**Kick-off: round self-navigating base for indoor service robots**

Research labs and small robot builders keep asking us for a mobile base that already finds its own way, so that they only add the upper half of their robot. We will sell it as an open chassis, without a shell. Plan for 300 a year and no more than 4,000 euros each for parts and assembly.

**Size and payload**
- Turns on the spot inside a 500 mm circle. Payload face at most 350 mm above the floor. At most 32 kg empty.
- Carries a fixed payload of 60 kg. The whole top stays flat and free for it, with a way up for its cables.
- Supplies the payload with 24 V at 10 A, and with 5 V at 1 A.

**Driving**
- 1 m/s on level floors. Climbs 5 degree ramps and crosses 10 mm door sills from rest, both at full payload.
- Six hours of mixed use per charge, payload supply not counted.
- Dry indoor air, 5 to 35 °C.

**Must work with**
- Our navigation computer, a 170 x 170 mm Mini-ITX board.
- Our charging dock: 42 V, 3 A, through two level rows of sprung contacts, 116 and 137 mm above the floor, each pressing with 20 N. The robot may arrive 30 mm off to either side, and 2.5 mm high or low.

**Sensing and safety**
- An unbroken level laser view of 240 degrees, centred on straight ahead, whatever the payload.
- A hand-operated emergency stop that brings the robot to rest from full speed within 0.6 m on the level. Two independent channels then cut the drives while the computer runs on. The payload's builder must be able to add a second button.

**Service**
- Battery and drive wheels can be changed without taking off the payload.

Layout, processes and suppliers are open.

The designer's answer:

**What 88 kg asks of the wheels**

I allow 28 kg for the robot, so with its payload it weighs 88 x 9.81 = 863 N. A 5 degree ramp takes 863 x sin 5° = 75 N, and rolling drag at 2 % adds 17 N. On 140 mm wheels that is 92 x 0.07 / 2 = 3.2 N m each. At 1 m/s they turn at 136 rpm.

The sill is harder than the ramp, and it shapes the suspension.

**Two driven wheels in the middle, four castors around them**

Turning inside 500 mm rules out car-like steering. Two driven wheels on the centre line, 370 mm apart, turn the robot about its own middle. Four castors set its height and carry most of the load.

The castors sit 149 mm fore and aft and 83 mm to each side. Each sweeps a radius of about 54.5 mm (18 trail plus 36.5 wheel radius). On the diagonals, at 121 by 121 mm, they would reach in to x = 66 and strike the suspension boxes, which end at 74.5. The price is a narrow stance of 166 mm.

If the driven wheels were rigid too, a shallow dip would lift them and end all traction. They therefore travel 15 mm up and down on springs.

**A slide, not a swinging arm**

A 100 mm arm pivoted at axle height is cheaper. But 146 N of drive force at the floor, 70 mm below the pivot, would add or remove 146 x 70 / 100 = 102 N of wheel load. That is over half of what the spring gives. A vertical slide has no such coupling.

Each wheel hangs on a milled aluminium carriage on two chromed 16 mm rods. The tyre's middle is 57 mm outboard of them. I estimate 530 N on one wheel when a high step bottoms the slide, still to be tested. Steel sleeves hold the bushes 82 mm apart, so each carries 530 x 57 / (2 x 82) = 184 N, or 0.8 MPa on a 16 x 15 bush.

**Wheel pressure that follows the payload**

The springs have 2.1 N/mm and are fitted 17 mm short of free length. Two give 71 N, and the 2.8 kg of wheel and carriage adds 27 N, so each wheel presses with about 100 N. At full droop 36 N remains.

That suits the empty robot but not the sill. The spring seats therefore screw up 20 mm on a 1 mm thread, which brings each wheel to about 182 N. At a friction of 0.8 the pair pulls 291 N. Two front castors with 125 N each need 0.95 x 250 = 237 N to mount 10 mm, or 8.3 N m from each motor. The driven wheels then need 182 N x 36 mm = 6.6 N m each to follow.

**Hub motors**

A 100 mm gearmotor behind each tyre would reach to 66 mm from the centre line, under the bottom deck. At 40 mm across it would strike the deck when the wheel rises: 70 + 15 + 20 = 105 mm, and the deck's underside is at 103. An outer-rotor motor inside the wheel avoids this and needs no reducer. The one chosen gives 5 N m rated against 3.2 on the ramp, 12 N m peak against 8.3 at the sill, and 200 rpm against 136. I buy the stator and magnet ring, and turn the shell, cover, carrier and axle around them. A 6001 and a 6003 bearing carry the wheel.

**Decks and the path of the load**

The bottom deck is 3 mm steel. Six folded channels and the rear bracket hold the middle deck 152 mm above it. Four 40 mm tubes rise from there to the top plate, and the payload's cables come up inside them. Six threaded pillars under the top plate take the payload's bolts.

The top plate is aluminium: at 450 mm across and 3 mm thick it weighs 1.25 kg, where steel would weigh 3.65 kg.

Each suspension box stands in a notch of the bottom deck and hangs on four folded lugs. At 530 N each side lug is pulled with 530 x 96.5 / (2 x 36) = 710 N, with levers taken from the inboard lugs' screws. That bends its fold with 246 MPa. S235 would yield, so boxes and bottom deck are S355. The deck flexes at the notches' inner corners, so these run on 13 mm and end in an 8 mm radius.

**Looking out under the payload**

A lidar on top would take the payload's place, and one on the nose would lengthen the robot. I put its head in a 28 mm slot between the middle deck and the top. The nearest tubes begin 138 degrees from straight ahead, so its full 270 degree scan is clear. A depth camera looks forward below it.

**Energy, boards and dock**

The dock's 42 V fixes ten lithium cells in series. A 10 Ah pack holds 370 Wh. It lies low and slides out at the front through a door. The power board and motor driver share a tray behind it, and the computer has a tray above.

The 24 V converter gives 16 A and sheds about 20 W at full load. It hangs under the bottom deck, which cools it, behind the cells and not below them.

At the rear, two gold-plated brass strips sit in an acetal block at the dock's heights. Their flat faces are 7 mm high and 79 mm long.

The stop button has two contacts. The driver ramps the robot down; one loop then cuts a transistor after 1.3 s, and the other drops a relay after 2 to 3.5 s. The payload's button plugs in series.

**Made for 300 a year**

A press tool at, say, 20,000 euros for one deck would add 67 euros to each robot in the first year. Sheet parts are therefore laser cut, folded and powder coated, with inside bend radii equal to their thickness. Round parts are turned, the carriages and contacts milled, the tyres moulded. Castors, bearings, computers, the motor driver and the sensors are bought; four kinds of circuit board are our own.

**Cables that move with the wheels**

Each motor has one 7 mm cable. It leaves inward through the hollow axle, passes a slot in the suspension box that allows for the travel, runs in a free bow to a clip under the deck, and rises to a plug behind the driver. The lidar's leads run in clips under the middle deck.

**Building and servicing**

Castors, battery case and uprights go on the bottom deck first. The complete drives slide in from the sides and are screwed from below. Trays, rear bracket and the welded upper frame follow, then the lidar, the top plate and the battery.

A wheel comes out sideways once it is unplugged, its cable is freed from the clip and the deck's grommet, and four screws are slackened through the box's floor. The battery slides out after four door screws, and is unplugged outside the case.

**Check against the brief**

The model still lacks the brakes with their hand release, the speed monitor and the jacking stand that are called for below.

- Turning circle: met, 455 mm over the charging strips' corners.
- Height: met, 317 mm. Mass: the 28 kg I allow leaves 4 kg for the brakes and the speed monitor; the sum with them has to be worked out.
- Flat free top, cable way: met, with sunk screws and four 36 mm bores.
- 60 kg payload, centred and fixed: each castor bears under 200 N and is sold for 60 kg. The stress in the plates and decks isn't shown yet and must be calculated; how high the payload's centre of mass may lie is to be tested.
- Payload supply: met, 16 A at 24 V in all, from which the 5 V 2 A outlet is also fed.
- 1 m/s and the ramp: met, 136 of 200 rpm and 3.2 of 5 N m, with 0.8 x 200 = 160 N of grip for the 92 N.
- 10 mm sill: met by calculation with the seats screwed up; the limit is just under 13 mm. With the seats down it is about 3.5 mm.
- Six hours: to be tested. It needs an average under 62 W, brake coils included; at a steady 70 W the pack lasts 5.3 hours. If the average comes out higher, the pack must grow.
- 5 to 35 °C: to be tested, once the heat of cells, computer and driver at 35 °C is worked out.
- Computer: a 170 x 170 mm board fits on its four holes. I drew a thin 12 V, 15 W one with a flat heat spreader; whether ours is like that must be asked.
- Dock: met for position, with 3.5 mm of flat strip above and below its middle and 36 mm to each side. The contacts push with at least 2 x 20 = 40 N against 17 N of drag, so the drives must hold the robot there, or the brakes once the drives are off.
- Laser view: met, 270 degrees.
- Emergency stop: 0.4 m at 1.25 m/s², plus reaction time, to be tested. If the driver fails, the robot runs on for 1.3 s before the first cut, and misses 0.6 m. Before release it needs spring-applied brakes with a hand release, whose coils will draw on the six hours, and a speed monitor apart from the driver that drops them and cuts the drives in time to stop within 0.6 m without tipping. Only 2 mm lie between wheel and carriage, so the brakes must ride on the carriages and grip the tyres from above. Two channels, a running computer and a second button: met.
- Service: met for the battery, missed for the wheels. For a wheel, the loaded robot must be raised, since its clamp screws are reached from below. Before release it needs a jacking stand that keeps its 88 kg from tipping onto a hand. Where the stand bears on the robot, how high it lifts and how wide it must stand for the payload's centre of mass have to be worked out.
- Cost: not costed; parts and assembly must be priced against the 4,000 euros before release. Laser-cut sheet, bought castors and gearless drives serve it.

Weak spots, of which I accept only the limits on braking and cornering:
- Screwed-up seats would lift the empty robot off its castors (2 x 182 N against 275 N), so they must be reset when the payload comes off. Whether users can be relied on for that is a question for the buyer.
- To keep all castors down, braking is limited to 1.25 m/s² and, across the narrow stance, cornering to 0.8 m/s².
- There is no holding brake. Stopped on a 5 degree ramp, the loaded robot creeps, at an estimated 0.4 m/s. The stop's brakes must hold it here, which takes 75 x 0.07 / 2 = 2.6 N m each; slowing 88 kg with 1.25 m/s² takes more, (110 - 17) x 0.07 / 2 = 3.3 N m. That slows the empty robot with at least 93 / 28 = 3.3 m/s², so whether it tips is to be tested.
- Taking a 10 mm sill at 0.8 m/s with a rigid full payload may bring the decks to yield in spots, so routes must slow the robot there, to a speed still to be found by test. This stays open: the decks must be stiffened, or the buyer must agree to the slower crossing.

design.py (build123d, millimetres) builds the pieces and their assembly, and ends with product, the parts list, where each made piece names the folder of its shop programs. Its other words: bodies: what moves as one, the first standing still; joins: how the copies of a body hold; joints: a tree, each at 0 in the pose drawn; stops: copies that meet at the end of a range; rolls: how it runs on the floor; springs: their two ends; cables: drawn only; order: each copy with the way it comes from, and how far; show: about six seconds of the product at work; along: threaded on before the wire is fixed; carries: the load of its use; yearly: how many are made in a year; spec: the ratings, loads, sizes and flows of such a product; drives: what moves each axis; tools: tool points with their payload. Part 1 of 3:

FILE: design.py
import math

from build123d import *


# The robot drives toward +x; its right side is -y. Frame pieces are drawn in the robot's plan, standing on their own seat.
SIDES = (-1, 1)
SHEET, THIN = 2, 1.5  # uprights and case; door and small brackets. Every fold's inside radius is the sheet's thickness
CLEAR = {3: 3.4, 4: 4.5, 5: 5.5}  # clearance holes
WIDE = {3: 4, 4: 5.2, 5: 6.5}  # where folds or welds lie between the screws
TAP_DRILL = {2.5: 2.05, 3: 2.5, 4: 3.3, 5: 4.2}
SINK = {3: 6.72, 4: 8.96}  # countersinks, ISO 10642
CLINCH = {3: (4.2, 6.3, 1.5), 4: (5.4, 7.9, 2), 5: (6.4, 8.7, 2)}  # clinch nuts: shank, body, height
STANDOFF_D = {3: 4.2, 4: 7.1}
GROMMET = (20, 15, 25, 2)  # hole, bore, flange and its thickness; the plugs pass the bore
PCB, PLUG_DEPTH = 1.6, 8

# Decks
TOP_D, HEIGHT, TOP_T = 450, 317, 3
UNDER_Z, UNDER_T = 289, 2
RIM_Z, RIM_T = UNDER_Z + UNDER_T, 3
RIM_H = HEIGHT - TOP_T - RIM_Z
BACKING_D, BACKING_H, BACKING_SEAM = 438, 16, 2  # the seam, in degrees, passes the light strip's lead
MID_D, MID_Z, MID_T = 442, 258, 3
MID_TOP = MID_Z + MID_T
DECK_D, DECK_Z, DECK_T = 440, 103, 3
DECK_TOP = DECK_Z + DECK_T
DECK_REAR, TIE_HOLES = -199, [(-129, s * 102) for s in SIDES]  # the straight edge under the rear bracket; holes for cable ties
NOTCH_MOUTH, NOTCH_R = (103, 195), 8  # where the wheel notches run out
NOTCH_RELIEF = 13  # their inner corners run on this far and end round, so that no crack starts where the deck flexes
SPACER_D, SPACER_WALL = 40, 2
SPACER_HOLE = SPACER_D + 0.3  # the tubes stand in both plates, which locate them for welding
SPACERS = [(x, s * y) for x, y in ((-129, 100), (-7, 120)) for s in SIDES]
PILLAR_X, PILLAR_Y = 90, 135  # the payload's base is bolted to these six pillars, with longer M4 screws in place of the top plate's
PILLARS = [(s * PILLAR_X, y) for s in SIDES for y in (-PILLAR_Y, 0, PILLAR_Y)]
FRONT_SPACER = (PILLAR_X, 0)
RISER = (-120, 0)  # the controller's leads rise here, in the lidar's blind sector
SWITCHES = [(-165, s * 102) for s in SIDES]  # main switch on the right; on the left the button that frees the drives after a stop
SWITCH_HOLE, SWITCH_ACCESS, SCREW_ACCESS = 19.2, 24, 11

# Uprights: channels with a tab folded over each end
POST_W, POST_DEPTH, POST_H = 25, 12, MID_Z - DECK_TOP
OUTER_R, OUTER_ANGLES = 217, (-55, 55, 125, -125)
SHELL_HOLES_Z, SHELL_HOLES_PITCH = (17, 112), 12  # M3, for an optional shell
INNER_X, INNER_Y = -95, 101.5
FRONT_X, FRONT_Y, FRONT_Z = 138, 48.5, 185  # the front posts hang from the middle deck
TAB_L, TAB_HOLE, TAB_RELIEF = 19, 11.5, 1.2  # the relief is the slit beside the tab's fold
TONGUE, TONGUE_SLOT = (5, 2.5), (5.2, 3)  # on each flange's end, and in the deck: they place and square the channel
TONGUES = [(POST_DEPTH - TONGUE[0] / 2, s * (POST_W - SHEET) / 2) for s in SIDES]

# Suspension
BOX_W, BOX_DEPTH, BOX_BACK, BOX_Z0, BOX_Z1 = 149, 48, 100.5, 32, 175
BOX_T = 3
BOX_SLOT, BOX_PORT, BOX_PORT_Z, BOX_HOLES, BOX_HOLES_Z = 16, 17, 117, (37, 24), 137
LUG_W, CHEEK_LUG_W, LUG_L, LUG_HOLE, LUG_X, LUG_GAP = 34, 26, 19.5, 12, 44, 3
LUG_TIP_W, LUG_TAPER = 19, (4, 7.5)  # a cheek's lug narrows beyond its fold, to pass the inner upright
LUG_WINDOW = 24  # above the deck
ROD_D, ROD_X, ROD_Y, ROD_PITCH = 16, 36, 128, 1.5
ROD_FIT = "f7"  # the chromed bar's tolerance, which gives the wrapped bushes their running clearance
ROD_NUT_H, ROD_THREAD, STUB_AF, STUB_H = 8, 10.5, 10, 5
FOOT_D, FOOT_PITCH, FOOT_NUT_H, FOOT_THREAD, FOOT_AF = 12, 1.25, 6, 7.5, 8  # the rod ends 20.5 over the floor, above the highest step that the robot takes
ROD_HOLE, FOOT_HOLE = ROD_D + 0.2, FOOT_D + 0.2
ROD_Z = BOX_Z0 + BOX_T  # the rod's shoulder
ROD_TOP, FOOT_END = BOX_Z1 + ROD_NUT_H + 0.5 - ROD_Z, -BOX_T - FOOT_NUT_H - 0.5  # where the threads end, from the shoulder
TRAVEL = 15
CARRIAGE_L, CARRIAGE_W, CARRIAGE_H, CARRIAGE_R, CARRIAGE_Z = 112, 34, 22, 8, 56
SADDLE_L, SADDLE_H = 36, 36  # over the axle
BUSH_D, BUSH_L = 18, 15  # ISO 3547, in an H7 bore. Two on each rod, 82 apart: the overhung wheel's 530 N at a step gives 185 N on each
BUMP_RING_D, BUMP_T, DROOP_D, RING_BORE = 24.4, 4, 34, 16.4
DROOP_T = CARRIAGE_Z - TRAVEL - ROD_Z
CAP_L, CAP_W, CAP_T, CAP_POCKET, CAP_SCREWS = 37, 32, 8, 38, (26, 18)
CAP_THREAD, CAP_DRILL, CAP_ACCESS = 10, 13, 10
GUIDE_D, GUIDE_PITCH, GUIDE_THREAD, GUIDE_NECK_D, GUIDE_COLLAR_D, GUIDE_COLLAR_T = 22, 1, (34, 72), 20.5, 26, 3  # the thread from and to, above its foot
PERCH_D, PERCH_H, PERCH_THREAD, PERCH_BORE, PERCH_SPIGOT = 32, 26, 12, 27, (24.5, 2.5)  # the spring's seat
# 2.1 N/mm. With the seats at the bottom each wheel presses the floor with 100 N, which the empty robot bears with all castors down.
SPRING_D, SPRING_WIRE, SPRING_COILS, SPRING_FREE = 30, 2.5, 9, 85
PERCH_Z, SPRING_TOP = CARRIAGE_Z + CARRIAGE_H, BOX_Z1 - BOX_T
SPRING_Z = PERCH_Z + PERCH_H
GUIDE_L = SPRING_TOP - BUMP_T - TRAVEL - CARRIAGE_Z
SPRING_L = SPRING_TOP - SPRING_Z

# Hub motor: z runs outward along the axle from the middle of the tyre
TRACK, WHEEL_D, TYRE_W, CROWN_R, SHOULDER_R = 370, 140, 38, 50, 7
AXLE_Z = WHEEL_D / 2
LIP_D, SEAT_D, SEAT_Z, TYRE_BORE = 121, 118, 17, 116  # the tyre is stretched on, and lies between two lips
FACE_D, FACE_Z = 85, 30.5
ROTOR_D, MAGNET_D, ROTOR_BORE, POLES = 106, 100, 94, 30
STACK_Z0, STACK_Z1, STATOR_D, STATOR_BORE, SLOTS, COIL_HEAD = -11, 13, 93, 60, 27, 3.5
FLOOR_Z, COVER_FLOOR_Z, COVER_FLANGE_Z, COVER_FACE_Z, BOSS_Z = 18, -20, -22.5, -32, -38
COVER_BORE, COVER_CONE_D, COVER_FACE_D, BOSS_D, SPIGOT_Z = 98, 102, 70, 36, -11.5
COVER_PCD, COVER_SCREWS, COVER_THREAD, COVER_DRILL = 112, 6, 6, 8
ORING_D, ORING_CORD, ORING_Z, ORING_GROOVE = 103.6, 1.5, -14, 2  # the groove stretches a ring of 103, and squeezes it by a fifth
OUTER_BEARING, INNER_BEARING, SEAL = (12, 28, 8), (17, 35, 10), (17, 30, 7)  # 6001, 6003, DIN 3760
RELIEF_D, RELIEF_DEPTH = 23, 1.5
HUB_D, HUB_Z, COLLAR_D = 16, -4, 22
CLAMP_D, FLAT, AXLE_END, AXLE_BORE, AXLE_BORE_Z = 15, 6.5, -76, 8, -14
CLAMP_Z = ROD_Y + CARRIAGE_W / 2 - TRACK / 2
LEAD_SLOT_L, LEAD_SLOT_W, LEAD_Z = 13, 8.4, -13
KEY_W, KEY_L, KEY_Z, KEY_SINK, KEYWAY_DEPTH = 5, 16, 4.5, 3, 2.3  # DIN 6885
RETAINER_D, RETAINER_SLOT, RETAINER_T = 15.2, 1.1, 1  # DIN 471 16 x 1
POTTING_L = 12
CARRIER_Z, CARRIER_D, CARRIER_BORE, CARRIER_NOTCH = -15.3, 64, 48, 10
HALL_R0, HALL_R1, HALL_SPAN, HALL_SCREW_R, HALL_SCREW_ANGLE = 16, 48, 120, 28, 40
HALL_THREAD, HALL_DRILL = 5.5, 7
LATCH, LATCH_PITCH, LATCH_SINK, LATCH_PLAY = (1.5, 4.1, 3), 1.27, 0.5, 0.1  # Hall latch, TO-92S; it lies in a slot's mouth, face to the magnets
LATCH_R, LATCH_ANGLES = (STATOR_D - LATCH[0]) / 2 - LATCH_PLAY, [-90 + k * 3 * 360 / SLOTS for k in (-1, 0, 1)]  # three slots make one and two thirds electric turns
NOSE_D = 6  # a round nose in the core's bore, and its groove in the carrier, clock the stator to the board
ENCODER_D, ENCODER_BORE, ENCODER_T = 82, 70, 1.5
PRESS, N7, SNUG, SLIP, END_PLAY = 0.03, 0.02, 0.01, 0.04, 0.2
SHELL_SEAT, COVER_SEAT = OUTER_BEARING[1] - N7, INNER_BEARING[1] - N7  # for the rings that turn
CARRIER_SEAT = STATOR_BORE - SLIP

CASTOR_X, CASTOR_Y, CASTOR_TURN, CASTOR_HOLES = 149, 83, 35, (48, 60)
STUD_D, STUD_L = 4, 12  # clinched in the deck, so that a castor comes off from below
CASTOR_D, CASTOR_W, TRAIL, CASTOR_PLATE_T, RACE_D, FORK_TOP = 73, 31, 18, 2.5, 52, 88
CASTORS = [(x * CASTOR_X, y * CASTOR_Y) for x in (1, -1) for y in SIDES]

# Battery case
CASE_X0, CASE_X1, CASE_Y, CASE_TOP = -28, 174, 95, 192
CASE_LIP, CASE_SCREW_Y, CASE_SCREWS_X, DOOR_SCREWS_Z = 13.5, 86.5, (0, 100), (115, 183)
WALL_Y, LEDGE_X, LEDGE_SCREWS = 88, -43, [(-37, s * 60) for s in SIDES]
PORTS = {"battery": (-66, 161), "converter in": (-12, 161), "converter out": (-39, 174)}  # grommets in the rear wall
BATTERY, BATTERY_R, MAT_T = (110, 160, 71), 5, 2
BATTERY_SOCKET = (8, -71, 168)  # its length, y and z
PAD, PAD_T, TOP_PAD_T, PAD_GAP = (60, 40), 15, 13, CASE_Y - SHEET - BATTERY[1] / 2  # squeezed by 2, with 30 N each: the pack slides out with about 40 N
BULKHEAD_X = CASE_X1 - BATTERY[0] - PAD_GAP - THIN
BULKHEAD_W, BULKHEAD_H, BULKHEAD_SCREWS = 116, 80, [(BULKHEAD_X + 9, s * 45) for s in SIDES]

# Under the bottom deck, which is their heat sink: the converter's 20 W warm it by 20 K
CONVERTER, CONVERTER_X, CONVERTER_SCREWS, CONVERTER_PORT = (58, 100, 30), -24, (40, 110), (26, -25)
RESISTOR, RESISTOR_X, RESISTOR_SCREWS = (66, 27, 24), -97, (35, 37)
FOOT_T, FOOT_EDGE = 3, 5  # their feet, and what these reach beyond the screws

# Trays and boards
TRAY_T, TRAY_Y, EAR_Y, EAR_DROP, EAR_SCREW = 2, 88, 112, 18, 11
STANDOFF_TALL, STANDOFF_SHORT = 8, 6
COMPUTER_TRAY_X, COMPUTER_TRAY_SCREWS = (-145, 30), [(34, s * 60) for s in SIDES]
ITX, ITX_X = 170, -57
ITX_NOTCH = (-118, 140)  # the sockets hang through the tray: where the notch ends, and its width
SPREADER, GAP_PAD_T, GAP_PAD_GAP = 45, 1.5, 1.2
ITX_HOLES = [(ITX_X - ITX / 2 + x, y) for x, y in ((10.16, 78.74), (33.02, -78.74), (165.1, 78.74), (165.1, -78.74))]  # Mini-ITX
POWER_TRAY_X, POWER_TRAY_Z = (-157, -30.5), 142.5
POWER_BOARD, POWER_X = (110, 160), -99
POWER_HOLES = [(x, y) for x in (-50, 0, 50) for y in (-75.5, 75.5)] + [(-36, 10), (50, 10)]
POWER_PLUGS = {"main": -67, "serial": -57, "charge": -46.5, "sonar": -35, "computer": -23.5, "can": -13, "dock": 0, "payload stop": 14, "stop": 33, "upper": 49, "reset": 67}  # y along the rear edge
FUSE_VOLTS = 58  # the DC rating of the blade fuses on the battery's rails
HEAVY_PLUGS = {"drive": (48, 34), "brake": (48, 46)}  # upright sockets beside the drive relay
DRIVER, DRIVER_X, DRIVER_SCREWS = (94, 150, 29), -93, (70, 120)
MOTOR_PLUG_Y, SUPPLY_PLUG_Y, DRIVER_PLUG_Z, DRIVER_PLUG_L = 30, 59, 127, 3.5  # all its sockets face the rear
CONTROLLER, CONTROLLER_X, CONTROLLER_HOLES = (54, 85), -45, (46, 77)
CONTROLLER_PLUGS, AERIAL_PLUG_Y = {"link": -14, "power": 14, "light": 28}, -28  # y along its rear edge
CABLE_CLIP, CLIP_DROP = (14, 10), 5  # width and height; the leads' place under the deck
LANE_Y, UPPER_CLIPS_X = 44, (-110, -10)  # the lidar's leads run forward under the middle deck
PORT_X, PORT_Y, LOWER_CLIP = -163, 28, (-70, 66)  # the motors' leads run back under the bottom deck, and rise behind the driver

# Rear bracket
REAR_X, REAR_W, REAR_T, REAR_TAB, REAR_SCREWS = -196, 110, 3, 20, [(-184, s * 37) for s in SIDES]
WAIST, WAIST_Z, WAIST_CHAMFER = 67, (153, 211), 10
DOCK_WINDOW, DOCK_BOARD, DOCK_Z, DOCK_HOLES = (30, 56), (50, 62), 185, (42, 54)
OUTLET_WINDOW, OUTLET_BOARD, OUTLET_AT = (40, 23), (56, 30), (-26, 238)
DOCK_PLUG, OUTLET_PLUGS, OUTLET_PLUG_Z = -20, {"in": -7, "24 V": 6, "5 V": 18}, -6  # the sockets' places from the boards' middles; all face inward
STOP_AT, STOP_HOLE, AERIAL_AT, AERIAL_HOLE = (24, 234), 16.2, (47, 218), 6.5  # the stop button and the radio's aerial face aft
OUTLET_HOLES = [(-23.5, -10.5), (-23.5, 10.5), (23.5, 10.5)]
OPENING = (58, 38, 15)  # an arch for the strips' terminals: width, height, radius
BLOCK, BLOCK_Z, BLOCK_R, BLOCK_SCREW_Y, BLOCK_THREAD, BLOCK_DRILL = (92, 36, 20), 126.5, 6, 38, 10.5, 12.5
STRIP, STRIP_PITCH, STRIP_SINK, STRIP_SCREWS, STRIP_THREAD, STRIP_DRILL = (82, 10, 15), 21, 7, 26, 8, 10
WASHER_T, TERMINAL_T = 0.5, 0.75
SONAR_X, SONAR_Z, SONAR_W, SONAR_DROP, SONAR_EYES, SONAR_EYE_D, SONAR_SCREWS = -205, 87, 88, 28, 26, 16, 54

# Lidar and camera
LIDAR_X, LIDAR_D, LIDAR_HOLE, LIDAR_TOP = 157, 75, 80, 286
LIDAR_BASE_X, LIDAR_BASE_W, LIDAR_SCREWS_X, LIDAR_SCREW_Y = (126, 195), 61, (152, 182), 22
CRADLE_Z, CRADLE_W, CRADLE_H, CRADLE_X1, CRADLE_CHAMFER, CRADLE_SCREWS_Z = 221, 72, 33, 194, 17, (229, 247)
SHROUD_X, SHROUD_W, SHROUD_H, SHROUD_HOLE, SHROUD_HOLE_AT = 165, 63, 24, 8, (15, 211)
CAMERA_X, CAMERA_Z, CAMERA_W, CAMERA_H, CAMERA_DEPTH, CAMERA_SCREWS = 192, 202, 80, 19, 15, 64
CAMERA_PLUG, CAMERA_SOCKET = (18, 9), (9, 3.2, 4)  # the window that its angled USB-C plug passes, and the socket

LOW = (Align.CENTER, Align.CENTER, Align.MIN)
HIGH = (Align.CENTER, Align.CENTER, Align.MAX)
X, Y, Z = Vector(1, 0, 0), Vector(0, 1, 0), Vector(0, 0, 1)


def facing(point, way):
    """A place at point whose z runs along way."""
    return Plane(origin=point, z_dir=way).location


def grid(size, about=(0, 0)):
    return [(about[0] + i * size[0] / 2, about[1] + k * size[1] / 2) for i in SIDES for k in SIDES]


def polar(r, angle):
    return r * math.cos(math.radians(angle)), r * math.sin(math.radians(angle))


def outline(plane, *corners):
    with BuildSketch(plane) as shape:
        with BuildLine():
            Polyline(*corners, close=True)
        make_face()
    return shape.sketch


def folded(plane, t, *corners):
    """The cut through a strip with square folds. The corners run along one face, and the metal lies to their left."""
    near = [Vector(c) for c in corners]
    ways = [(b - a).normalized() for a, b in zip(near, near[1:])]
    lefts = [Vector(), *(Z.cross(w) for w in ways), Vector()]
    far = [p + (a + b) * t for p, a, b in zip(near, lefts, lefts[1:])]
    with BuildSketch(plane) as cut:
        with BuildLine():
            Polyline(*near, *far[::-1], close=True)
        make_face()
        for k in range(1, len(near) - 1):
            outside, inside = (near[k], far[k]) if ways[k - 1].cross(ways[k]).Z > 0 else (far[k], near[k])
            fillet(cut.vertices().sort_by_distance(outside)[0], 2 * t)
            fillet(cut.vertices().sort_by_distance(inside)[0], t)
    return cut.sketch


def blind_thread(d, thread, drill):
    """A tapped hole below z = 0, with the drill's point."""
    r = TAP_DRILL[d] / 2
    with BuildPart() as hole:
        revolve(outline(Plane.XZ, (0, 0), (d / 2, 0), (d / 2, -thread), (r, -thread), (r, -drill), (0, -drill - 0.6 * r)), Axis.Z)
    return hole.part


def rim_edges(part, *places):
    """The circular edges about z at the given (diameter, z)."""
    return [e for e in part.edges().filter_by(GeomType.CIRCLE) if any(abs(e.radius - d / 2) < 0.03 and (e.arc_center - Z * z).length < 0.01 for d, z in places)]


OUTER_SCREWS = [polar(OUTER_R - TAB_HOLE, a) for a in OUTER_ANGLES]
INNER_SCREWS = [(INNER_X + TAB_HOLE, s * INNER_Y) for s in SIDES]
MID_SCREWS = OUTER_SCREWS + INNER_SCREWS + REAR_SCREWS
CASTOR_SCREWS = [p for c in CASTORS for p in grid(CASTOR_HOLES, c)]
CASE_SCREWS = [(x, s * CASE_SCREW_Y) for x in CASE_SCREWS_X for s in SIDES]
DOOR_SCREWS = [(s * CASE_SCREW_Y, z) for z in DOOR_SCREWS_Z for s in SIDES]
LUG_SCREWS = [(s * k * x, s * y) for s in SIDES for x, y in ((LUG_X, BOX_BACK - LUG_HOLE), (BOX_W / 2 + LUG_HOLE, BOX_BACK + BOX_DEPTH / 2)) for k in SIDES]
LIDAR_SCREWS = [(x, s * LIDAR_SCREW_Y) for x in LIDAR_SCREWS_X for s in SIDES]
POWER_SCREWS = [(POWER_X + x, y) for x, y in POWER_HOLES]
DOCK_SCREWS = grid(DOCK_HOLES, (0, DOCK_Z))
OUTLET_SCREWS = [(OUTLET_AT[0] + y, OUTLET_AT[1] + z) for y, z in OUTLET_HOLES]
STRIP_POINTS = grid((STRIP_SCREWS, STRIP_PITCH))
HALL_SCREWS = [polar(HALL_SCREW_R, -90 + s * HALL_SCREW_ANGLE) for s in SIDES]
DECK_PORTS = [*[(PORT_X, s * PORT_Y) for s in SIDES], CONVERTER_PORT]
CONVERTER_POINTS, RESISTOR_POINTS = grid(CONVERTER_SCREWS, (CONVERTER_X, 0)), grid(RESISTOR_SCREWS, (RESISTOR_X, 0))
COVER_POINTS = [polar(COVER_PCD / 2, k * 360 / COVER_SCREWS) for k in range(COVER_SCREWS)]
EAR_Z = [POWER_TRAY_Z + TRAY_T - EAR_SCREW, CASE_TOP + TRAY_T - EAR_SCREW]
OUTER = [Location((*polar(OUTER_R, a), DECK_TOP), (0, 0, a + 180)) for a in OUTER_ANGLES]
INNER = [Pos(INNER_X, s * INNER_Y, DECK_TOP) for s in SIDES]
FRONT = [Location((FRONT_X, s * FRONT_Y, FRONT_Z), (0, 0, 180)) for s in SIDES]


# ---- Decks


def tongue_slots(posts):
    """The slots for the channels at these places, in plan."""
    with BuildSketch() as slots:
        with Locations(*[Pos(0, 0, -post.position.Z) * post for post in posts]):
            with Locations(*TONGUES):
                Rectangle(*TONGUE_SLOT)
    return slots.sketch


def make_bottom_deck():
    side, back, face = BOX_W / 2 + BOX_T, BOX_BACK - BOX_T, BOX_BACK + BOX_DEPTH
    beyond = (2 * NOTCH_MOUTH[0] - side, 2 * NOTCH_MOUTH[1] - face)
    with BuildPart() as deck:
        with BuildSketch() as plan:
            Circle(DECK_D / 2)
            for s in SIDES:  # wheel notches
                half = [(side, s * back), (side, s * face), (beyond[0], s * beyond[1])]
                add(outline(Plane.XY, *half, *[(-x, y) for x, y in half[::-1]]), mode=Mode.SUBTRACT)
            fillet([v for v in plan.vertices() if abs(v.Y) > back + 1], NOTCH_R)
            with Locations(*grid((2 * (side - NOTCH_R), 2 * back))):
                SlotOverall(2 * NOTCH_RELIEF, 2 * NOTCH_R, rotation=90, mode=Mode.SUBTRACT)
            fillet([v for v in plan.vertices() if abs(abs(v.Y) - back) < 0.01], DECK_T / 2)
            with Locations((DECK_REAR, 0)):
                Rectangle(DECK_D, DECK_D, align=(Align.MAX, Align.CENTER), mode=Mode.SUBTRACT)
            add(tongue_slots(OUTER + INNER), mode=Mode.SUBTRACT)
        extrude(amount=DECK_T)
        for points, d in ((MID_SCREWS, CLEAR[4]), (CASE_SCREWS + BULKHEAD_SCREWS, WIDE[3]), (LUG_SCREWS, WIDE[5]), (DECK_PORTS, GROMMET[0]), (TIE_HOLES, CLEAR[3]), (CASTOR_SCREWS, STUD_D),
                          (CONVERTER_POINTS + RESISTOR_POINTS, 4)):  # the last are tapped M4
            with Locations(*points):
                Hole(d / 2)
    return deck.part


def make_middle_deck():
    with BuildPart() as deck:
        Cylinder(MID_D / 2, MID_T, align=LOW)
        with Locations((LIDAR_X, 0)):
            Hole(LIDAR_HOLE / 2)
        with Locations(*SPACERS, FRONT_SPACER):
            Hole(SPACER_HOLE / 2)
        with Locations(RISER):
            Hole(GROMMET[0] / 2)
        extrude(tongue_slots(FRONT), MID_T, Z, mode=Mode.SUBTRACT)
        with Locations(*SWITCHES):
            Hole(SWITCH_HOLE / 2)
        with Locations(*[(x, y, MID_T) for x, y in MID_SCREWS]):
            CounterSinkHole(CLEAR[4] / 2, SINK[4] / 2, counter_sink_angle=90)
    return deck.part


def make_under_plate():
    with BuildPart() as plate:
        Cylinder(TOP_D / 2, UNDER_T, align=LOW)
        with Locations(*SPACERS):
            Hole(SPACER_HOLE / 2)
        with Locations(*PILLARS):
            Hole(STANDOFF_D[4] / 2)
        with Locations(*grid(CONTROLLER_HOLES, (CONTROLLER_X, 0))):
            Hole(STANDOFF_D[3] / 2)
        with Locations(RISER):
            Hole(GROMMET[0] / 2)
        with Locations(*MID_SCREWS):  # the deck's screws and the switches go in through these
            Hole(SCREW_ACCESS / 2)
        with Locations(*SWITCHES):
            Hole(SWITCH_ACCESS / 2)
    return plate.part


def make_top_plate():
    with BuildPart() as plate:
        Cylinder(TOP_D / 2, TOP_T, align=LOW)
        with Locations(*SPACERS):  # the payload's cables come up through the spacers
            Hole(SPACER_D / 2 - SPACER_WALL)
        with Locations(*[(x, y, TOP_T) for x, y in PILLARS]):
            CounterSinkHole(CLEAR[4] / 2, SINK[4] / 2, counter_sink_angle=90)
    return plate.part


def tube(d, wall, length):
    with BuildPart() as piece:
        Cylinder(d / 2, length, align=LOW)
        Hole(d / 2 - wall)
    return piece.part


def hoop(d, wall, height, seam):
    """A rolled strip whose seam, so many degrees wide, lies at the rear."""
    with BuildPart() as ring:
        revolve(outline(Plane.XZ.rotated((0, 0, 180 + seam / 2)), (d / 2 - wall, 0), (d / 2, 0), (d / 2, height), (d / 2 - wall, height)), Axis.Z, 360 - seam)
    return ring.part


def make_spacer():
    return tube(SPACER_D, SPACER_WALL, HEIGHT - TOP_T - MID_Z)


def make_front_spacer():
    return tube(SPACER_D, SPACER_WALL, UNDER_Z - MID_Z)


RIM_SEAM = 0.5  # room for the acrylic to grow when it is warm


def make_rim():
    return hoop(TOP_D, RIM_T, RIM_H, RIM_SEAM)


def make_backing_ring():
    return hoop(BACKING_D, THIN, BACKING_H, BACKING_SEAM)


def make_light_strip():
    return hoop(TOP_D - 2 * RIM_T - 0.4, (TOP_D - 2 * RIM_T - 0.4 - BACKING_D) / 2, 12, 0.5)  # its sleeve centres the rim


# ---- Uprights: the web's outer face lies on x = 0


def channel():
    return folded(Plane.XY, SHEET, (POST_DEPTH, POST_W / 2), (0, POST_W / 2), (0, -POST_W / 2), (POST_DEPTH, -POST_W / 2))


def upright():
    fold = 2 * SHEET
    with BuildPart() as post:
        extrude(channel(), POST_H, Z)  # the flanges' ends bear on the decks
        with Locations((0, 0, 0), (0, 0, POST_H)):
            Box(2 * fold, POST_W - 2 * fold, 2 * (fold + TAB_RELIEF), mode=Mode.SUBTRACT)
        extrude(folded(Plane.XZ, SHEET, (TAB_L, POST_H), (0, POST_H), (0, 0), (TAB_L, 0)), POST_W / 2 - fold - TAB_RELIEF, both=True)
        with Locations((TAB_HOLE, 0)):
            Hole(CLINCH[4][0] / 2)
        with Locations(*TONGUES):
            Box(TONGUE[0], SHEET, TONGUE[1], align=HIGH)
    return post.part


def make_outer_upright():
    with BuildPart() as post:
        add(upright())
        with Locations(*[facing((0, s * SHELL_HOLES_PITCH / 2, z), X) for z in SHELL_HOLES_Z for s in SIDES]):
            Hole(3 / 2, SHEET + 1)
    return post.part


def make_inner_upright():
    with BuildPart() as post:
        add(upright())
        with Locations(*[facing((0, 0, z - DECK_TOP), X) for z in EAR_Z]):
            Hole(CLINCH[4][0] / 2, SHEET + 1)
    return post.part


def make_front_post():
    with BuildPart() as post:
        extrude(channel(), MID_Z - FRONT_Z, Z)
        with Locations(*[(x, y, MID_Z - FRONT_Z) for x, y in TONGUES]):  # plug-welded from above while the cut end is pressed to the deck, so the post stays square
            Box(TONGUE[0], SHEET, TONGUE[1], align=LOW)
        with Locations(*[facing((0, 0, z - FRONT_Z), X) for z in CRADLE_SCREWS_Z]):
            Hole(CLINCH[3][0] / 2, SHEET + 1)
    return post.part


# ---- Suspension: the box's back lies on y = 0, and it opens toward -y
BOX_H, LUG_Z = BOX_Z1 - BOX_Z0, DECK_TOP - BOX_Z0


def lug_window(plane, width):
    """What is cut away round a lug that is folded out of the wall; the plane's origin is where the lug meets the deck."""
    with BuildSketch(plane) as window:
        with Locations((0, -BOX_T - 1)):
            Rectangle(width + 2 * LUG_GAP, LUG_WINDOW + BOX_T + 1, align=(Align.CENTER, Align.MIN))
        with Locations((0, -BOX_T)):
            Rectangle(width, 2, align=(Align.CENTER, Align.MAX), mode=Mode.SUBTRACT)
        with Locations(*[(s * (width + LUG_GAP) / 2, -BOX_T - 1) for s in SIDES]):  # the slits end round, so that no crack starts there
            Circle(LUG_GAP / 2)
    return window.sketch


def lug(width):
    """Folded toward +x out of a wall whose outer face is x = 0; it bears on z = 0."""
    with BuildPart() as foot:
        extrude(folded(Plane.XZ, BOX_T, (0, -BOX_T - 1), (0, 0), (LUG_L, 0)), width / 2, both=True)
        with Locations((LUG_HOLE, 0)):
            Hole(CLINCH[5][0] / 2)
    return foot.part


def make_suspension_box():
    with BuildPart() as box:
        extrude(folded(Plane.YZ, BOX_T, (-BOX_DEPTH, 0), (0, 0), (0, BOX_H), (-BOX_DEPTH, BOX_H)), BOX_W / 2 - BOX_T, both=True)
        for s in SIDES:
            extrude(lug_window(Plane((s * LUG_X, 0, LUG_Z), X, -Y), LUG_W), BOX_T + 1, both=True, mode=Mode.SUBTRACT)
            add(Location((s * LUG_X, 0, LUG_Z), (0, 0, 90)) * lug(LUG_W))
        with BuildSketch(Plane.XZ):
            with Locations((0, AXLE_Z - BOX_Z0)):  # the motor's leads travel in this slot
                SlotCenterToCenter(2 * TRAVEL, BOX_SLOT, rotation=90)
            with Locations((0, BOX_PORT_Z - BOX_Z0)):
                Circle(BOX_PORT / 2)
            with Locations(*grid(BOX_HOLES, (0, BOX_HOLES_Z - BOX_Z0))):
                Circle(CLEAR[3] / 2)
        extrude(amount=BOX_T + 1, both=True, mode=Mode.SUBTRACT)
        for d, z in ((FOOT_HOLE, 0), (ROD_HOLE, BOX_H)):
            with Locations(*[(s * ROD_X, BOX_BACK - ROD_Y, z) for s in SIDES]):
                Hole(d / 2, BOX_T)
        with Locations(*grid(CAP_SCREWS, (0, BOX_BACK - ROD_Y))):  # the axle cap's screws and their key pass from below
            Hole(CAP_ACCESS / 2, BOX_T)
    return box.part


def make_suspension_cheek():
    with BuildPart() as cheek:
        with BuildSketch(Plane.YZ):
            RectangleRounded(BOX_DEPTH, BOX_H, 1, align=(Align.CENTER, Align.MIN))
        extrude(amount=-BOX_T)
        extrude(lug_window(Plane((0, 0, LUG_Z), Y, X), CHEEK_LUG_W), BOX_T + 1, both=True, mode=Mode.SUBTRACT)
        add(Pos(0, 0, LUG_Z) * lug(CHEEK_LUG_W))
        for s in SIDES:
            root, tip = s * CHEEK_LUG_W / 2, s * LUG_TIP_W / 2
            extrude(outline(Plane.XY.offset(LUG_Z), (LUG_TAPER[0], root), (LUG_TAPER[1], tip), (LUG_L, tip), (LUG_L, root)), BOX_T, Z, mode=Mode.SUBTRACT)
    return cheek.part


ROD_CHAMFER, LEAD_IN, CLAMP_EDGE = 1, 0.5, 0.3


def make_guide_rod():
    """The lower nut clamps its shoulder, z = 0, to the box. The upper nut is only run up snug, and shares a bump between the flanges."""
    with BuildPart() as rod:
        Cylinder(ROD_D / 2, ROD_TOP, align=LOW)
        Cylinder(FOOT_D / 2, -FOOT_END, align=HIGH)
        chamfer(rim_edges(rod, (ROD_D, ROD_TOP), (FOOT_D, FOOT_END)), ROD_CHAMFER)
        chamfer(rim_edges(rod, (ROD_D, 0)), LEAD_IN)
        for flats, z, length in ((STUB_AF, ROD_TOP, STUB_H), (FOOT_AF, FOOT_END, -STUB_H)):  # hexagons to hold it by
            with BuildSketch(Plane.XY.offset(z)):
                RegularPolygon(flats / 2, 6, major_radius=False)
            extrude(amount=length)
    return rod.part


def make_spring_guide():
    """A sleeve that is pressed into the carriage up to its collar. It holds a bush at each end, and its top is the bump stop."""
    with BuildPart() as guide:
        Cylinder(GUIDE_NECK_D / 2, GUIDE_L, align=LOW)
        Cylinder(GUIDE_D / 2, GUIDE_THREAD[1], align=LOW)
        Cylinder((GUIDE_D + PRESS) / 2, CARRIAGE_H, align=LOW)
        with Locations((0, 0, CARRIAGE_H)):
            Cylinder(GUIDE_COLLAR_D / 2, GUIDE_COLLAR_T, align=LOW)
        Hole(BUSH_D / 2)
        chamfer(rim_edges(guide, (GUIDE_D, 0), (GUIDE_D, GUIDE_THREAD[1])), LEAD_IN)
        chamfer(rim_edges(guide, (BUSH_D, 0), (BUSH_D, GUIDE_L)), CLAMP_EDGE)
    return guide.part


def make_spring_seat():
    """It is turned by hand on the guide's fine thread, where the spring's load keeps it, as on a coil-over damper."""
    with BuildPart() as seat:
        Cylinder(PERCH_D / 2, PERCH_H, align=LOW)
        chamfer(seat.edges().filter_by(GeomType.CIRCLE), LEAD_IN)
        with Locations((0, 0, PERCH_H)):
            Cylinder(PERCH_SPIGOT[0] / 2, PERCH_SPIGOT[1], align=LOW)
        Hole(GUIDE_D / 2)
        Hole(PERCH_BORE / 2, PERCH_H - PERCH_THREAD)
        chamfer(rim_edges(seat, (GUIDE_D, PERCH_H - PERCH_THREAD)), CLAMP_EDGE)
    return seat.part


def make_spring():
    return tube(SPRING_D, SPRING_WIRE, SPRING_L)


def make_bump_ring():
    return tube(BUMP_RING_D, (BUMP_RING_D - RING_BORE) / 2, BUMP_T)


def make_droop_ring():
    return tube(DROOP_D, (DROOP_D - RING_BORE) / 2, DROOP_T)


CAP_SEAT = AXLE_Z - FLAT - CARRIAGE_Z + 0.5  # the pocket runs on past the axle's flat, so that the cap clamps


def make_carriage():
    with BuildPart() as block:
        with BuildSketch():
            RectangleRounded(CARRIAGE_L, CARRIAGE_W, CARRIAGE_R)
        extrude(amount=CARRIAGE_H)
        Box(SADDLE_L, CARRIAGE_W, SADDLE_H, align=LOW)
        with Locations(*[(s * ROD_X, 0, CARRIAGE_H) for s in SIDES]):  # H7 seats for the spring guides
            CounterSinkHole(GUIDE_D / 2, GUIDE_D / 2 + LEAD_IN, counter_sink_angle=90)
        with Locations(facing((0, -CARRIAGE_W / 2, AXLE_Z - CARRIAGE_Z), -Y)):
            CounterSinkHole(CLAMP_D / 2, CLAMP_D / 2 + CLAMP_EDGE, counter_sink_angle=90)
        Box(CAP_POCKET, CARRIAGE_W, CAP_SEAT, align=LOW, mode=Mode.SUBTRACT)
        with Locations(*[facing((x, y, CAP_SEAT), -Z) for x, y in grid(CAP_SCREWS)]):
            add(blind_thread(5, CAP_THREAD, CAP_DRILL), mode=Mode.SUBTRACT)
    return block.part


def make_axle_cap():
    with BuildPart() as cap:
        with BuildSketch():
            RectangleRounded(CAP_L, CAP_W, 3)
            with Locations(*grid(CAP_SCREWS)):
                Circle(CLEAR[5] / 2, mode=Mode.SUBTRACT)
        extrude(amount=CAP_T)
    return cap.part


def make_linear_bush():
    with BuildPart() as bush:
        add(tube(BUSH_D, (BUSH_D - ROD_D - SLIP) / 2, BUSH_L))
        chamfer(rim_edges(bush, (BUSH_D, 0), (BUSH_D, BUSH_L)), CLAMP_EDGE)
        Box(0.1, BUSH_D, BUSH_L, align=(Align.CENTER, Align.MIN, Align.MIN), mode=Mode.SUBTRACT)  # its butt joint
    return bush.part


# ---- Hub motor
TYRE_Z = TYRE_W / 2
EDGE = 0.4  # lead-in chamfer of seats


def make_tyre():
    crown = WHEEL_D / 2 - CROWN_R
    edge = crown + math.sqrt(CROWN_R**2 - TYRE_Z**2)
    with BuildPart() as tyre:
        with BuildSketch(Plane.XZ) as cut:
            with BuildLine():
                Polyline((edge, TYRE_Z), (TYRE_BORE / 2, TYRE_Z), (TYRE_BORE / 2, -TYRE_Z), (edge, -TYRE_Z))
                ThreePointArc((edge, -TYRE_Z), (WHEEL_D / 2, 0), (edge, TYRE_Z))
            make_face()
            fillet(cut.vertices().group_by(Axis.X)[-1], SHOULDER_R)
            with Locations((TYRE_BORE / 2, TYRE_Z), (TYRE_BORE / 2, -TYRE_Z)):  # rebates for the lips
                Rectangle(LIP_D + 0.6 - TYRE_BORE, 2 * (TYRE_Z - SEAT_Z), mode=Mode.SUBTRACT)
        revolve(axis=Axis.Z)
    return tyre.part


BEARING_END = FLOOR_Z + OUTER_BEARING[2]


def make_wheel_shell():
    with BuildPart() as shell:
        revolve(outline(Plane.XZ, (0, FACE_Z), (FACE_D / 2, FACE_Z), (LIP_D / 2, TYRE_Z), (LIP_D / 2, SEAT_Z), (SEAT_D / 2, SEAT_Z), (SEAT_D / 2, -SEAT_Z), (0, -SEAT_Z)), Axis.Z)
        with Locations((0, 0, -SEAT_Z)):  # seats of the magnet ring and the outer bearing
            for d, z in ((ROTOR_D, STACK_Z1), (MAGNET_D, FLOOR_Z), (SHELL_SEAT, BEARING_END), (RELIEF_D, BEARING_END + RELIEF_DEPTH)):
                Hole(d / 2, z + SEAT_Z)
        chamfer(rim_edges(shell, (ROTOR_D, -SEAT_Z), (SEAT_D, -SEAT_Z), (SHELL_SEAT, FLOOR_Z)), EDGE)
        with Locations(*[facing((x, y, -SEAT_Z), -Z) for x, y in COVER_POINTS]):
            add(blind_thread(3, COVER_THREAD, COVER_DRILL), mode=Mode.SUBTRACT)
    return shell.part


SPIGOT_D, BEARING_START = ROTOR_D - SLIP, COVER_FLOOR_Z - INNER_BEARING[2]


def make_motor_cover():
    with BuildPart() as cover:
        revolve(outline(Plane.XZ, (0, BOSS_Z), (BOSS_D / 2, BOSS_Z), (BOSS_D / 2, COVER_FACE_Z), (COVER_FACE_D / 2, COVER_FACE_Z), (COVER_CONE_D / 2, COVER_FLANGE_Z), (LIP_D / 2, COVER_FLANGE_Z),
                        (LIP_D / 2, -SEAT_Z), (SPIGOT_D / 2, -SEAT_Z), (SPIGOT_D / 2, SPIGOT_Z), (0, SPIGOT_Z)), Axis.Z)
        with Locations((0, 0, SPIGOT_Z)):  # seats of the inner bearing and the seal
            for d, z in ((COVER_BORE, COVER_FLOOR_Z), (COVER_SEAT, BEARING_START), (SEAL[1], BOSS_Z)):
                Hole(d / 2, SPIGOT_Z - z)
        with Locations((0, 0, ORING_Z - ORING_GROOVE / 2)):
            add(tube(LIP_D, (LIP_D - ORING_D) / 2, ORING_GROOVE), mode=Mode.SUBTRACT)
        chamfer(rim_edges(cover, (SPIGOT_D, SPIGOT_Z), (COVER_SEAT, COVER_FLOOR_Z), (SEAL[1], BOSS_Z), (BOSS_D, BOSS_Z), (LIP_D, COVER_FLANGE_Z)), EDGE)
        with Locations(*[facing((x, y, COVER_FLANGE_Z), -Z) for x, y in COVER_POINTS]):
            CounterSinkHole(CLEAR[3] / 2, SINK[3] / 2, -COVER_FLANGE_Z - SEAT_Z, 90)
    return cover.part


# Diameter, and where it starts. The cover's bearing locates the wheel, and the shell's bearing floats
AXLE_STEPS = [(CLAMP_D - SLIP, AXLE_END), (INNER_BEARING[0] + SNUG, CLAMP_Z), (COLLAR_D, COVER_FLOOR_Z), (HUB_D + PRESS, HUB_Z), (OUTER_BEARING[0] - SNUG, FLOOR_Z - END_PLAY)]


def make_axle():
    with BuildPart() as axle:
        for (d, start), end in zip(AXLE_STEPS, [z for _, z in AXLE_STEPS[1:]] + [BEARING_END]):
            with Locations((0, 0, start)):
                Cylinder(d / 2, end - start, align=LOW)
        chamfer(rim_edges(axle, *AXLE_STEPS[:2], (HUB_D, FLOOR_Z - END_PLAY), (OUTER_BEARING[0], BEARING_END)), EDGE)
        with Locations((0, 0, STACK_Z1)):  # groove for the carrier's circlip
            add(tube(COLLAR_D, (COLLAR_D - RETAINER_D) / 2, RETAINER_SLOT), mode=Mode.SUBTRACT)
        revolve(outline(Plane.XZ, (0, AXLE_END), (AXLE_BORE / 2 + LEAD_IN, AXLE_END), (AXLE_BORE / 2, AXLE_END + LEAD_IN), (AXLE_BORE / 2, AXLE_BORE_Z), (0, AXLE_BORE_Z + 0.3 * AXLE_BORE)), Axis.Z, mode=Mode.SUBTRACT)
        with BuildSketch(Plane.XZ):  # the leads come out here
            with Locations((0, LEAD_Z)):
                SlotOverall(LEAD_SLOT_L, LEAD_SLOT_W, rotation=90)
        extrude(amount=COLLAR_D, both=True, mode=Mode.SUBTRACT)
        with BuildSketch(Plane.XZ.offset(KEY_SINK - HUB_D / 2)):
            with Locations((0, KEY_Z)):
                SlotOverall(KEY_L, KEY_W, rotation=90)
        extrude(amount=-KEY_W, mode=Mode.SUBTRACT)
        with Locations((0, -FLAT, AXLE_END)):  # the cap bears on this flat and takes the torque
            Box(CLAMP_D, CLAMP_D, CLAMP_Z - AXLE_END - LEAD_IN, align=(Align.CENTER, Align.MAX, Align.MIN), mode=Mode.SUBTRACT)
    return axle.part


def make_shaft_circlip():
    inner = RETAINER_D / 2
    with BuildPart() as ring:
        with BuildSketch():
            with Locations((0, 0.4)):
                Circle(inner + 1.8)
            Rectangle(10.1, inner + 3.7, align=(Align.CENTER, Align.MAX))  # lugs
            Circle(inner + 3.7, mode=Mode.INTERSECT)
            Circle(inner, mode=Mode.SUBTRACT)
            Rectangle(3.3, RETAINER_D, align=(Align.CENTER, Align.MAX), mode=Mode.SUBTRACT)
            with Locations(*[(s * 3.35, -9) for s in SIDES]):
                Circle(1.7 / 2, mode=Mode.SUBTRACT)
        extrude(amount=RETAINER_T)
    return ring.part


MOTOR_CABLE = 7  # one sheath round three cores of 0.75 mm2 and a screened bundle of eight of 0.08


def make_potting():
    return tube(AXLE_BORE, (AXLE_BORE - MOTOR_CABLE) / 2, POTTING_L)  # it seals the axle's bore, and takes the pull on the cable


def make_stator_carrier():
    with BuildPart() as carrier:
        with Locations((0, 0, CARRIER_Z)):
            Cylinder(CARRIER_SEAT / 2, STACK_Z1 - CARRIER_Z, align=LOW)
            Cylinder(CARRIER_D / 2, STACK_Z0 - CARRIER_Z, align=LOW)
            Hole(CARRIER_BORE / 2, HUB_Z - CARRIER_Z)
            Hole(HUB_D / 2)
        chamfer(rim_edges(carrier, (CARRIER_SEAT, STACK_Z1), (HUB_D, HUB_Z)), EDGE)
        Box(KEY_W, HUB_D / 2 + KEYWAY_DEPTH, 2 * STACK_Z1, align=(Align.CENTER, Align.MIN, Align.CENTER), mode=Mode.SUBTRACT)
        with Locations((STATOR_BORE / 2, 0, STACK_Z0)):
            Cylinder(NOSE_D / 2, STACK_Z1 - STACK_Z0, align=LOW, mode=Mode.SUBTRACT)
        with Locations((0, 0, CARRIER_Z)):  # way for the phase leads
            Box(CARRIER_NOTCH, CARRIER_D, STACK_Z0 - CARRIER_Z, align=(Align.CENTER, Align.MIN, Align.MIN), mode=Mode.SUBTRACT)
        with Locations(*[facing((x, y, CARRIER_Z), -Z) for x, y in HALL_SCREWS]):
            add(blind_thread(2.5, HALL_THREAD, HALL_DRILL), mode=Mode.SUBTRACT)
    return carrier.part


TOOTH_W, YOKE_R, SHOE_R, COIL_R, COIL_W = 4, 34.5, 44.5, (35, 43.5), 7.6
LATCHES = [Location((*polar(LATCH_R, a), CARRIER_Z), (0, 0, a)) for a in LATCH_ANGLES]


def make_stator_core():
    with BuildPart() as core:
        with BuildSketch(Plane.XY.offset(STACK_Z0)):
            Circle(STATOR_D / 2)
            Circle(SHOE_R, mode=Mode.SUBTRACT)
            with PolarLocations(SHOE_R, SLOTS, -90):  # slot openings
                Rectangle(6, 2, mode=Mode.SUBTRACT)
            Circle(YOKE_R)
            with PolarLocations((YOKE_R + SHOE_R) / 2, SLOTS, 90):
                Rectangle(SHOE_R - YOKE_R + 1, TOOTH_W)
            Circle(STATOR_BORE / 2, mode=Mode.SUBTRACT)
        extrude(amount=STACK_Z1 - STACK_Z0)
        chamfer(rim_edges(core, (STATOR_BORE, STACK_Z0)), EDGE)
        with Locations((STATOR_BORE / 2, 0, STACK_Z0)):
            Cylinder(NOSE_D / 2 - SLIP, STACK_Z1 - STACK_Z0, align=LOW)
        with Locations(*LATCHES):  # notches for the Hall latches
            Box(2 * LATCH[0], LATCH[1] + LATCH_PLAY, STACK_Z0 - CARRIER_Z + LATCH[2] + 2 * LATCH_SINK, align=LOW, mode=Mode.SUBTRACT)
    return core.part


def make_hall_latch():
    legs = STACK_Z0 + LATCH_SINK - CARRIER_Z
    with BuildPart() as latch:  # it stands on the board, and faces +x
        with GridLocations(0, LATCH_PITCH, 1, 3):
            Box(0.4, 0.4, legs, align=LOW)
        with Locations((0, 0, legs)):
            Box(*LATCH, align=LOW)
        chamfer(latch.edges().filter_by(Axis.Z).group_by(Axis.X)[-1], 0.6)
    return latch.part


def make_stator_winding():
    with BuildPart() as coil:
        with BuildSketch(Plane.YZ.offset(COIL_R[0])):
            with Locations((0, (STACK_Z0 + STACK_Z1) / 2)):
                RectangleRounded(COIL_W, STACK_Z1 - STACK_Z0 + 2 * COIL_HEAD, 3)
                Rectangle(TOOTH_W, STACK_Z1 - STACK_Z0, mode=Mode.SUBTRACT)
        extrude(amount=COIL_R[1] - COIL_R[0])
    with BuildPart() as winding:
        with PolarLocations(0, SLOTS, 90):
            add(coil.part)
        with Locations((0, 0, STACK_Z0 - COIL_HEAD + 0.6)):  # the wires that join the coils
            add(tube(2 * COIL_R[0] + 2, 3.5, 2.4))
    return winding.part


def make_magnet_ring():
    with BuildPart() as ring:
        with BuildSketch(Plane.XY.offset(STACK_Z0)):
            Circle(MAGNET_D / 2)
            with PolarLocations(MAGNET_D / 2, POLES):  # gaps between the magnets
                Rectangle(8, 1, mode=Mode.SUBTRACT)
            Circle(ROTOR_BORE / 2, mode=Mode.SUBTRACT)
        extrude(amount=STACK_Z1 - STACK_Z0)
        with Locations((0, 0, STACK_Z0)):
            add(tube(ROTOR_D - SLIP, (ROTOR_D - SLIP - MAGNET_D) / 2, STACK_Z1 - STACK_Z0))
        chamfer(rim_edges(ring, (ROTOR_D - SLIP, STACK_Z0), (ROTOR_D - SLIP, STACK_Z1)), EDGE)
    return ring.part


def make_hall_board():
    with BuildPart() as board:
        with BuildSketch() as plan:
            Circle(HALL_R1)
            Circle(HALL_R0, mode=Mode.SUBTRACT)
            add(outline(Plane.XY, (0, 0), polar(3 * HALL_R1, -90 - HALL_SPAN / 2), polar(3 * HALL_R1, -90 + HALL_SPAN / 2)), mode=Mode.INTERSECT)
            with Locations(*HALL_SCREWS):
                Circle(2.7 / 2, mode=Mode.SUBTRACT)
        extrude(amount=PCB)
    return board.part


def make_encoder_ring():
    return tube(ENCODER_D, (ENCODER_D - ENCODER_BORE) / 2, ENCODER_T)

def bearing_rings(bore, outside, width):
    """Inner and outer ring."""
    split = bore + 0.32 * (outside - bore)
    with BuildPart() as outer:
        add(tube(outside, (outside - split - 0.2) / 2, width))
        chamfer(rim_edges(outer, (outside, 0), (outside, width)), 0.3)
    with BuildPart() as inner:
        add(tube(split, (split - bore) / 2, width))
        chamfer(rim_edges(inner, (bore, 0), (bore, width)), 0.3)
    return inner.part, outer.part


def make_shaft_seal():
    r, h, w = SEAL[0] / 2, (SEAL[1] - SEAL[0]) / 2, SEAL[2]
    case = [(0.93, 0), (1, 0.1), (1, 0.9), (0.93, 1), (0.76, 1), (0.72, 0.95), (0.72, 0.28)]
    lip = [(0.3, 0.28), (0.25, 0.42), (0.3, 0.56), (0.36, 0.8), (0.3, 0.95), (0.23, 0.95), (0, 0.72), (0.2, 0.28), (0.22, 0)]
    with BuildPart() as seal:
        revolve(outline(Plane.XZ, *[(r + a * h, b * w) for a, b in case], *[(r + a * w, b * w) for a, b in lip]), Axis.Z)
    return seal.part


def make_o_ring():
    with BuildPart() as ring:
        Torus((ORING_D + ORING_CORD) / 2, ORING_CORD / 2)
    return ring.part


def make_key():
    with BuildPart() as key:
        with BuildSketch():
            SlotOverall(KEY_L, KEY_W)
        extrude(amount=KEY_W)
        chamfer(key.faces().sort_by(Axis.Z)[0].edges() + key.faces().sort_by(Axis.Z)[-1].edges(), 0.3)
    return key.part


# ---- Castor: the swivel axis is z, the floor z = 0, and the wheel trails at +x
FORK_W, FORK_T, FORK_D, FORK_END, CASTOR_AXLE, KING_PIN = 43, 3, 58, 30, 8, 12


def make_castor_plate():
    with BuildPart() as plate:
        with BuildSketch(Plane.XY.offset(DECK_Z)):
            RectangleRounded(CASTOR_HOLES[0] + 13, CASTOR_HOLES[1] + 13, 6)
            with Locations(*grid(CASTOR_HOLES)):
                Circle(CLEAR[4] / 2, mode=Mode.SUBTRACT)
        extrude(amount=-CASTOR_PLATE_T)
        with Locations((0, 0, DECK_Z - CASTOR_PLATE_T)):
            Cylinder(RACE_D / 2, 4, align=HIGH)  # upper race
            Cylinder(KING_PIN / 2, DECK_Z - CASTOR_PLATE_T - FORK_TOP + FORK_T + 0.1, align=HIGH)
        with Locations((0, 0, FORK_TOP - FORK_T - 0.1)):  # the king pin's head and the lower race
            Cylinder(KING_PIN, 2, align=HIGH)
    return plate.part


def make_castor_fork():
    eye = (TRAIL, CASTOR_D / 2)
    with BuildPart() as fork:
        for inset, top, mode in ((0, FORK_TOP, Mode.ADD), (FORK_T, FORK_TOP - FORK_T, Mode.SUBTRACT)):  # a drawn cup that runs out into two flat legs
            with BuildSketch():
                Circle(FORK_D / 2 - inset)
                Rectangle(FORK_END + inset, FORK_W - 2 * inset, align=(Align.MIN, Align.CENTER))
            extrude(amount=top, mode=mode)
        with BuildSketch(Plane.XZ) as side:
            Polygon((-FORK_D, FORK_TOP), (-FORK_D, FORK_TOP - 8), (-FORK_D / 2, FORK_TOP - 8), (TRAIL - 5, eye[1] - 12), (FORK_END, eye[1] - 12), (FORK_END, FORK_TOP), align=None)
            fillet(side.vertices().group_by(Axis.Y)[0], 10.5)
        extrude(amount=FORK_D, both=True, mode=Mode.INTERSECT)
        with Locations((0, 0, FORK_TOP)):
            Cylinder(RACE_D / 2, DECK_Z - CASTOR_PLATE_T - 4.1 - FORK_TOP, align=LOW)
            Hole(KING_PIN / 2 + 0.1, 10)
        with Locations(facing((eye[0], 0, eye[1]), Y)):  # axle rivet
            Cylinder(CASTOR_AXLE / 2, FORK_W)
            with Locations(*[(0, 0, s * (FORK_W / 2 + 3)) for s in SIDES]):
                Cylinder(6, 10)
    return fork.part


def make_castor_wheel():
    with BuildPart() as wheel:
        Cylinder(CASTOR_D / 2, CASTOR_W)
        fillet(wheel.edges().filter_by(GeomType.CIRCLE), 13)
        for s in SIDES:  # the web lies in from the tyre
            with Locations(facing((0, 0, s * CASTOR_W / 2), Z * -s)):
                Cone(CASTOR_D / 2 - 12, CASTOR_D / 2 - 15, 3, align=LOW, mode=Mode.SUBTRACT)
        Cylinder(9, FORK_W - 2 * FORK_T - 0.4)
        Hole(CASTOR_AXLE / 2 + 0.05)
    return wheel.part


# ---- Battery case
CASE_NUT_HOLES = [*[facing((x, y, 0), -Z) for x, y in CASE_SCREWS], *[Pos(x, y, CASE_TOP - DECK_TOP) for x, y in COMPUTER_TRAY_SCREWS],
                  *[Pos(x, y, POWER_TRAY_Z - DECK_TOP) for x, y in LEDGE_SCREWS], *[facing((CASE_X1, y, z - DECK_TOP), X) for y, z in DOOR_SCREWS]]


def make_battery_case():
    top, fold = CASE_TOP - DECK_TOP, 2 * SHEET
    ledge, inner = POWER_TRAY_Z - DECK_TOP, CASE_Y - CASE_LIP
    with BuildPart() as case:
        extrude(folded(Plane.YZ.offset(CASE_X0 + fold + 1), SHEET, (inner, 0), (CASE_Y, 0), (CASE_Y, top), (-CASE_Y, top), (-CASE_Y, 0), (-inner, 0)), CASE_X1 - CASE_X0 - 2 * fold - 2, X)
        extrude(folded(Plane.XZ, SHEET, (0, top), (CASE_X0, top), (CASE_X0, ledge), (LEDGE_X, ledge)), WALL_Y, both=True)  # rear wall with a ledge
        for s in SIDES:  # lips for the door
            lip = [(CASE_X1 - 10, s * CASE_Y), (CASE_X1, s * CASE_Y), (CASE_X1, s * inner)]
            extrude(folded(Plane.XY.offset(fold + 0.5), SHEET, *lip[::-s]), top - 2 * fold - 1, Z)
        with Locations((LUG_X, 0, 0)):  # the suspension's lugs pass under the walls
            Box(LUG_W + 6, 2 * CASE_Y, 8, align=LOW, mode=Mode.SUBTRACT)
        with BuildSketch(Plane.XY.offset(top)):  # the top is open round the front posts
            with Locations((CASE_X1, 0)):
                RectangleRounded(2 * (CASE_X1 - FRONT_X + POST_DEPTH + 4), 2 * FRONT_Y + POST_W + 4, 2)
        extrude(amount=-SHEET, mode=Mode.SUBTRACT)
        with Locations(*CASE_NUT_HOLES):
            Hole(CLINCH[3][0] / 2, SHEET + 1)
        with Locations(*[facing((CASE_X0, y, z - DECK_TOP), X) for y, z in PORTS.values()]):
            Hole(GROMMET[0] / 2, SHEET + 1)
    return case.part


def make_battery_door():
    with BuildPart() as door:
        with BuildSketch():
            with Locations((0, 1)):
                RectangleRounded(2 * CASE_Y - 1, CASE_TOP - DECK_TOP - 2, 2, align=(Align.CENTER, Align.MIN))
            with Locations(*[(y, z - DECK_TOP) for y, z in DOOR_SCREWS]):
                Circle(WIDE[3] / 2, mode=Mode.SUBTRACT)
        extrude(amount=THIN)
    return door.part


def make_bulkhead():
    with BuildPart() as wall:
        extrude(folded(Plane.XZ, THIN, (BULKHEAD_X, BULKHEAD_H), (BULKHEAD_X, 0), (CASE_X1 - BATTERY[0] - 0.5, 0)), BULKHEAD_W / 2, both=True)
        with Locations(*BULKHEAD_SCREWS):
            Hole(CLINCH[3][0] / 2)
    return wall.part


def make_battery():
    with BuildPart() as pack:
        Box(*BATTERY, align=LOW)
        fillet(pack.edges().filter_by(Axis.Z) + pack.edges().group_by(Axis.Z)[-1], BATTERY_R)
        length, y, z = BATTERY_SOCKET
        with Locations((-BATTERY[0] / 2, y, z - DECK_TOP - MAT_T)):  # XT60 socket
            Box(2 * length, 8, 12)
        with Locations((BATTERY[0] / 2 - 20, 0, BATTERY[2])):  # strap to pull it by
            Box(16, 50, 4, align=LOW)
            Box(16, 46, 3, align=LOW, mode=Mode.SUBTRACT)
    return pack.part


def make_battery_mat():
    with BuildPart() as mat:  # the pack slides on it, clear of the castors' studs
        with BuildSketch():
            RectangleRounded(*BATTERY[:2], BATTERY_R)
        extrude(amount=MAT_T)
    return mat.part


def pad(length, width, thick):
    with BuildPart() as piece:
        Box(length, width, thick, align=LOW)
    return piece.part


def finned_unit(size, screws, fins):
    """A ribbed case on a foot, which hangs under z = 0."""
    with BuildPart() as unit:
        Box(*size, align=HIGH)
        with Locations((0, 0, -size[2])):
            with GridLocations(0, size[1] / fins, 1, fins - 1):
                Box(size[0], size[1] / fins / 2, size[2] / 6, align=LOW, mode=Mode.SUBTRACT)
        Box(size[0], screws[1] + 2 * FOOT_EDGE, FOOT_T, align=HIGH)
        with Locations(*grid(screws)):
            Hole(CLEAR[4] / 2)
    return unit.part


def make_converter():
    return finned_unit(CONVERTER, CONVERTER_SCREWS, 12)


def make_brake_resistor():
    return finned_unit(RESISTOR, RESISTOR_SCREWS, 6)


# ---- Trays and boards
UNIT_THREAD = 6  # depth of the M3 holes in bought units
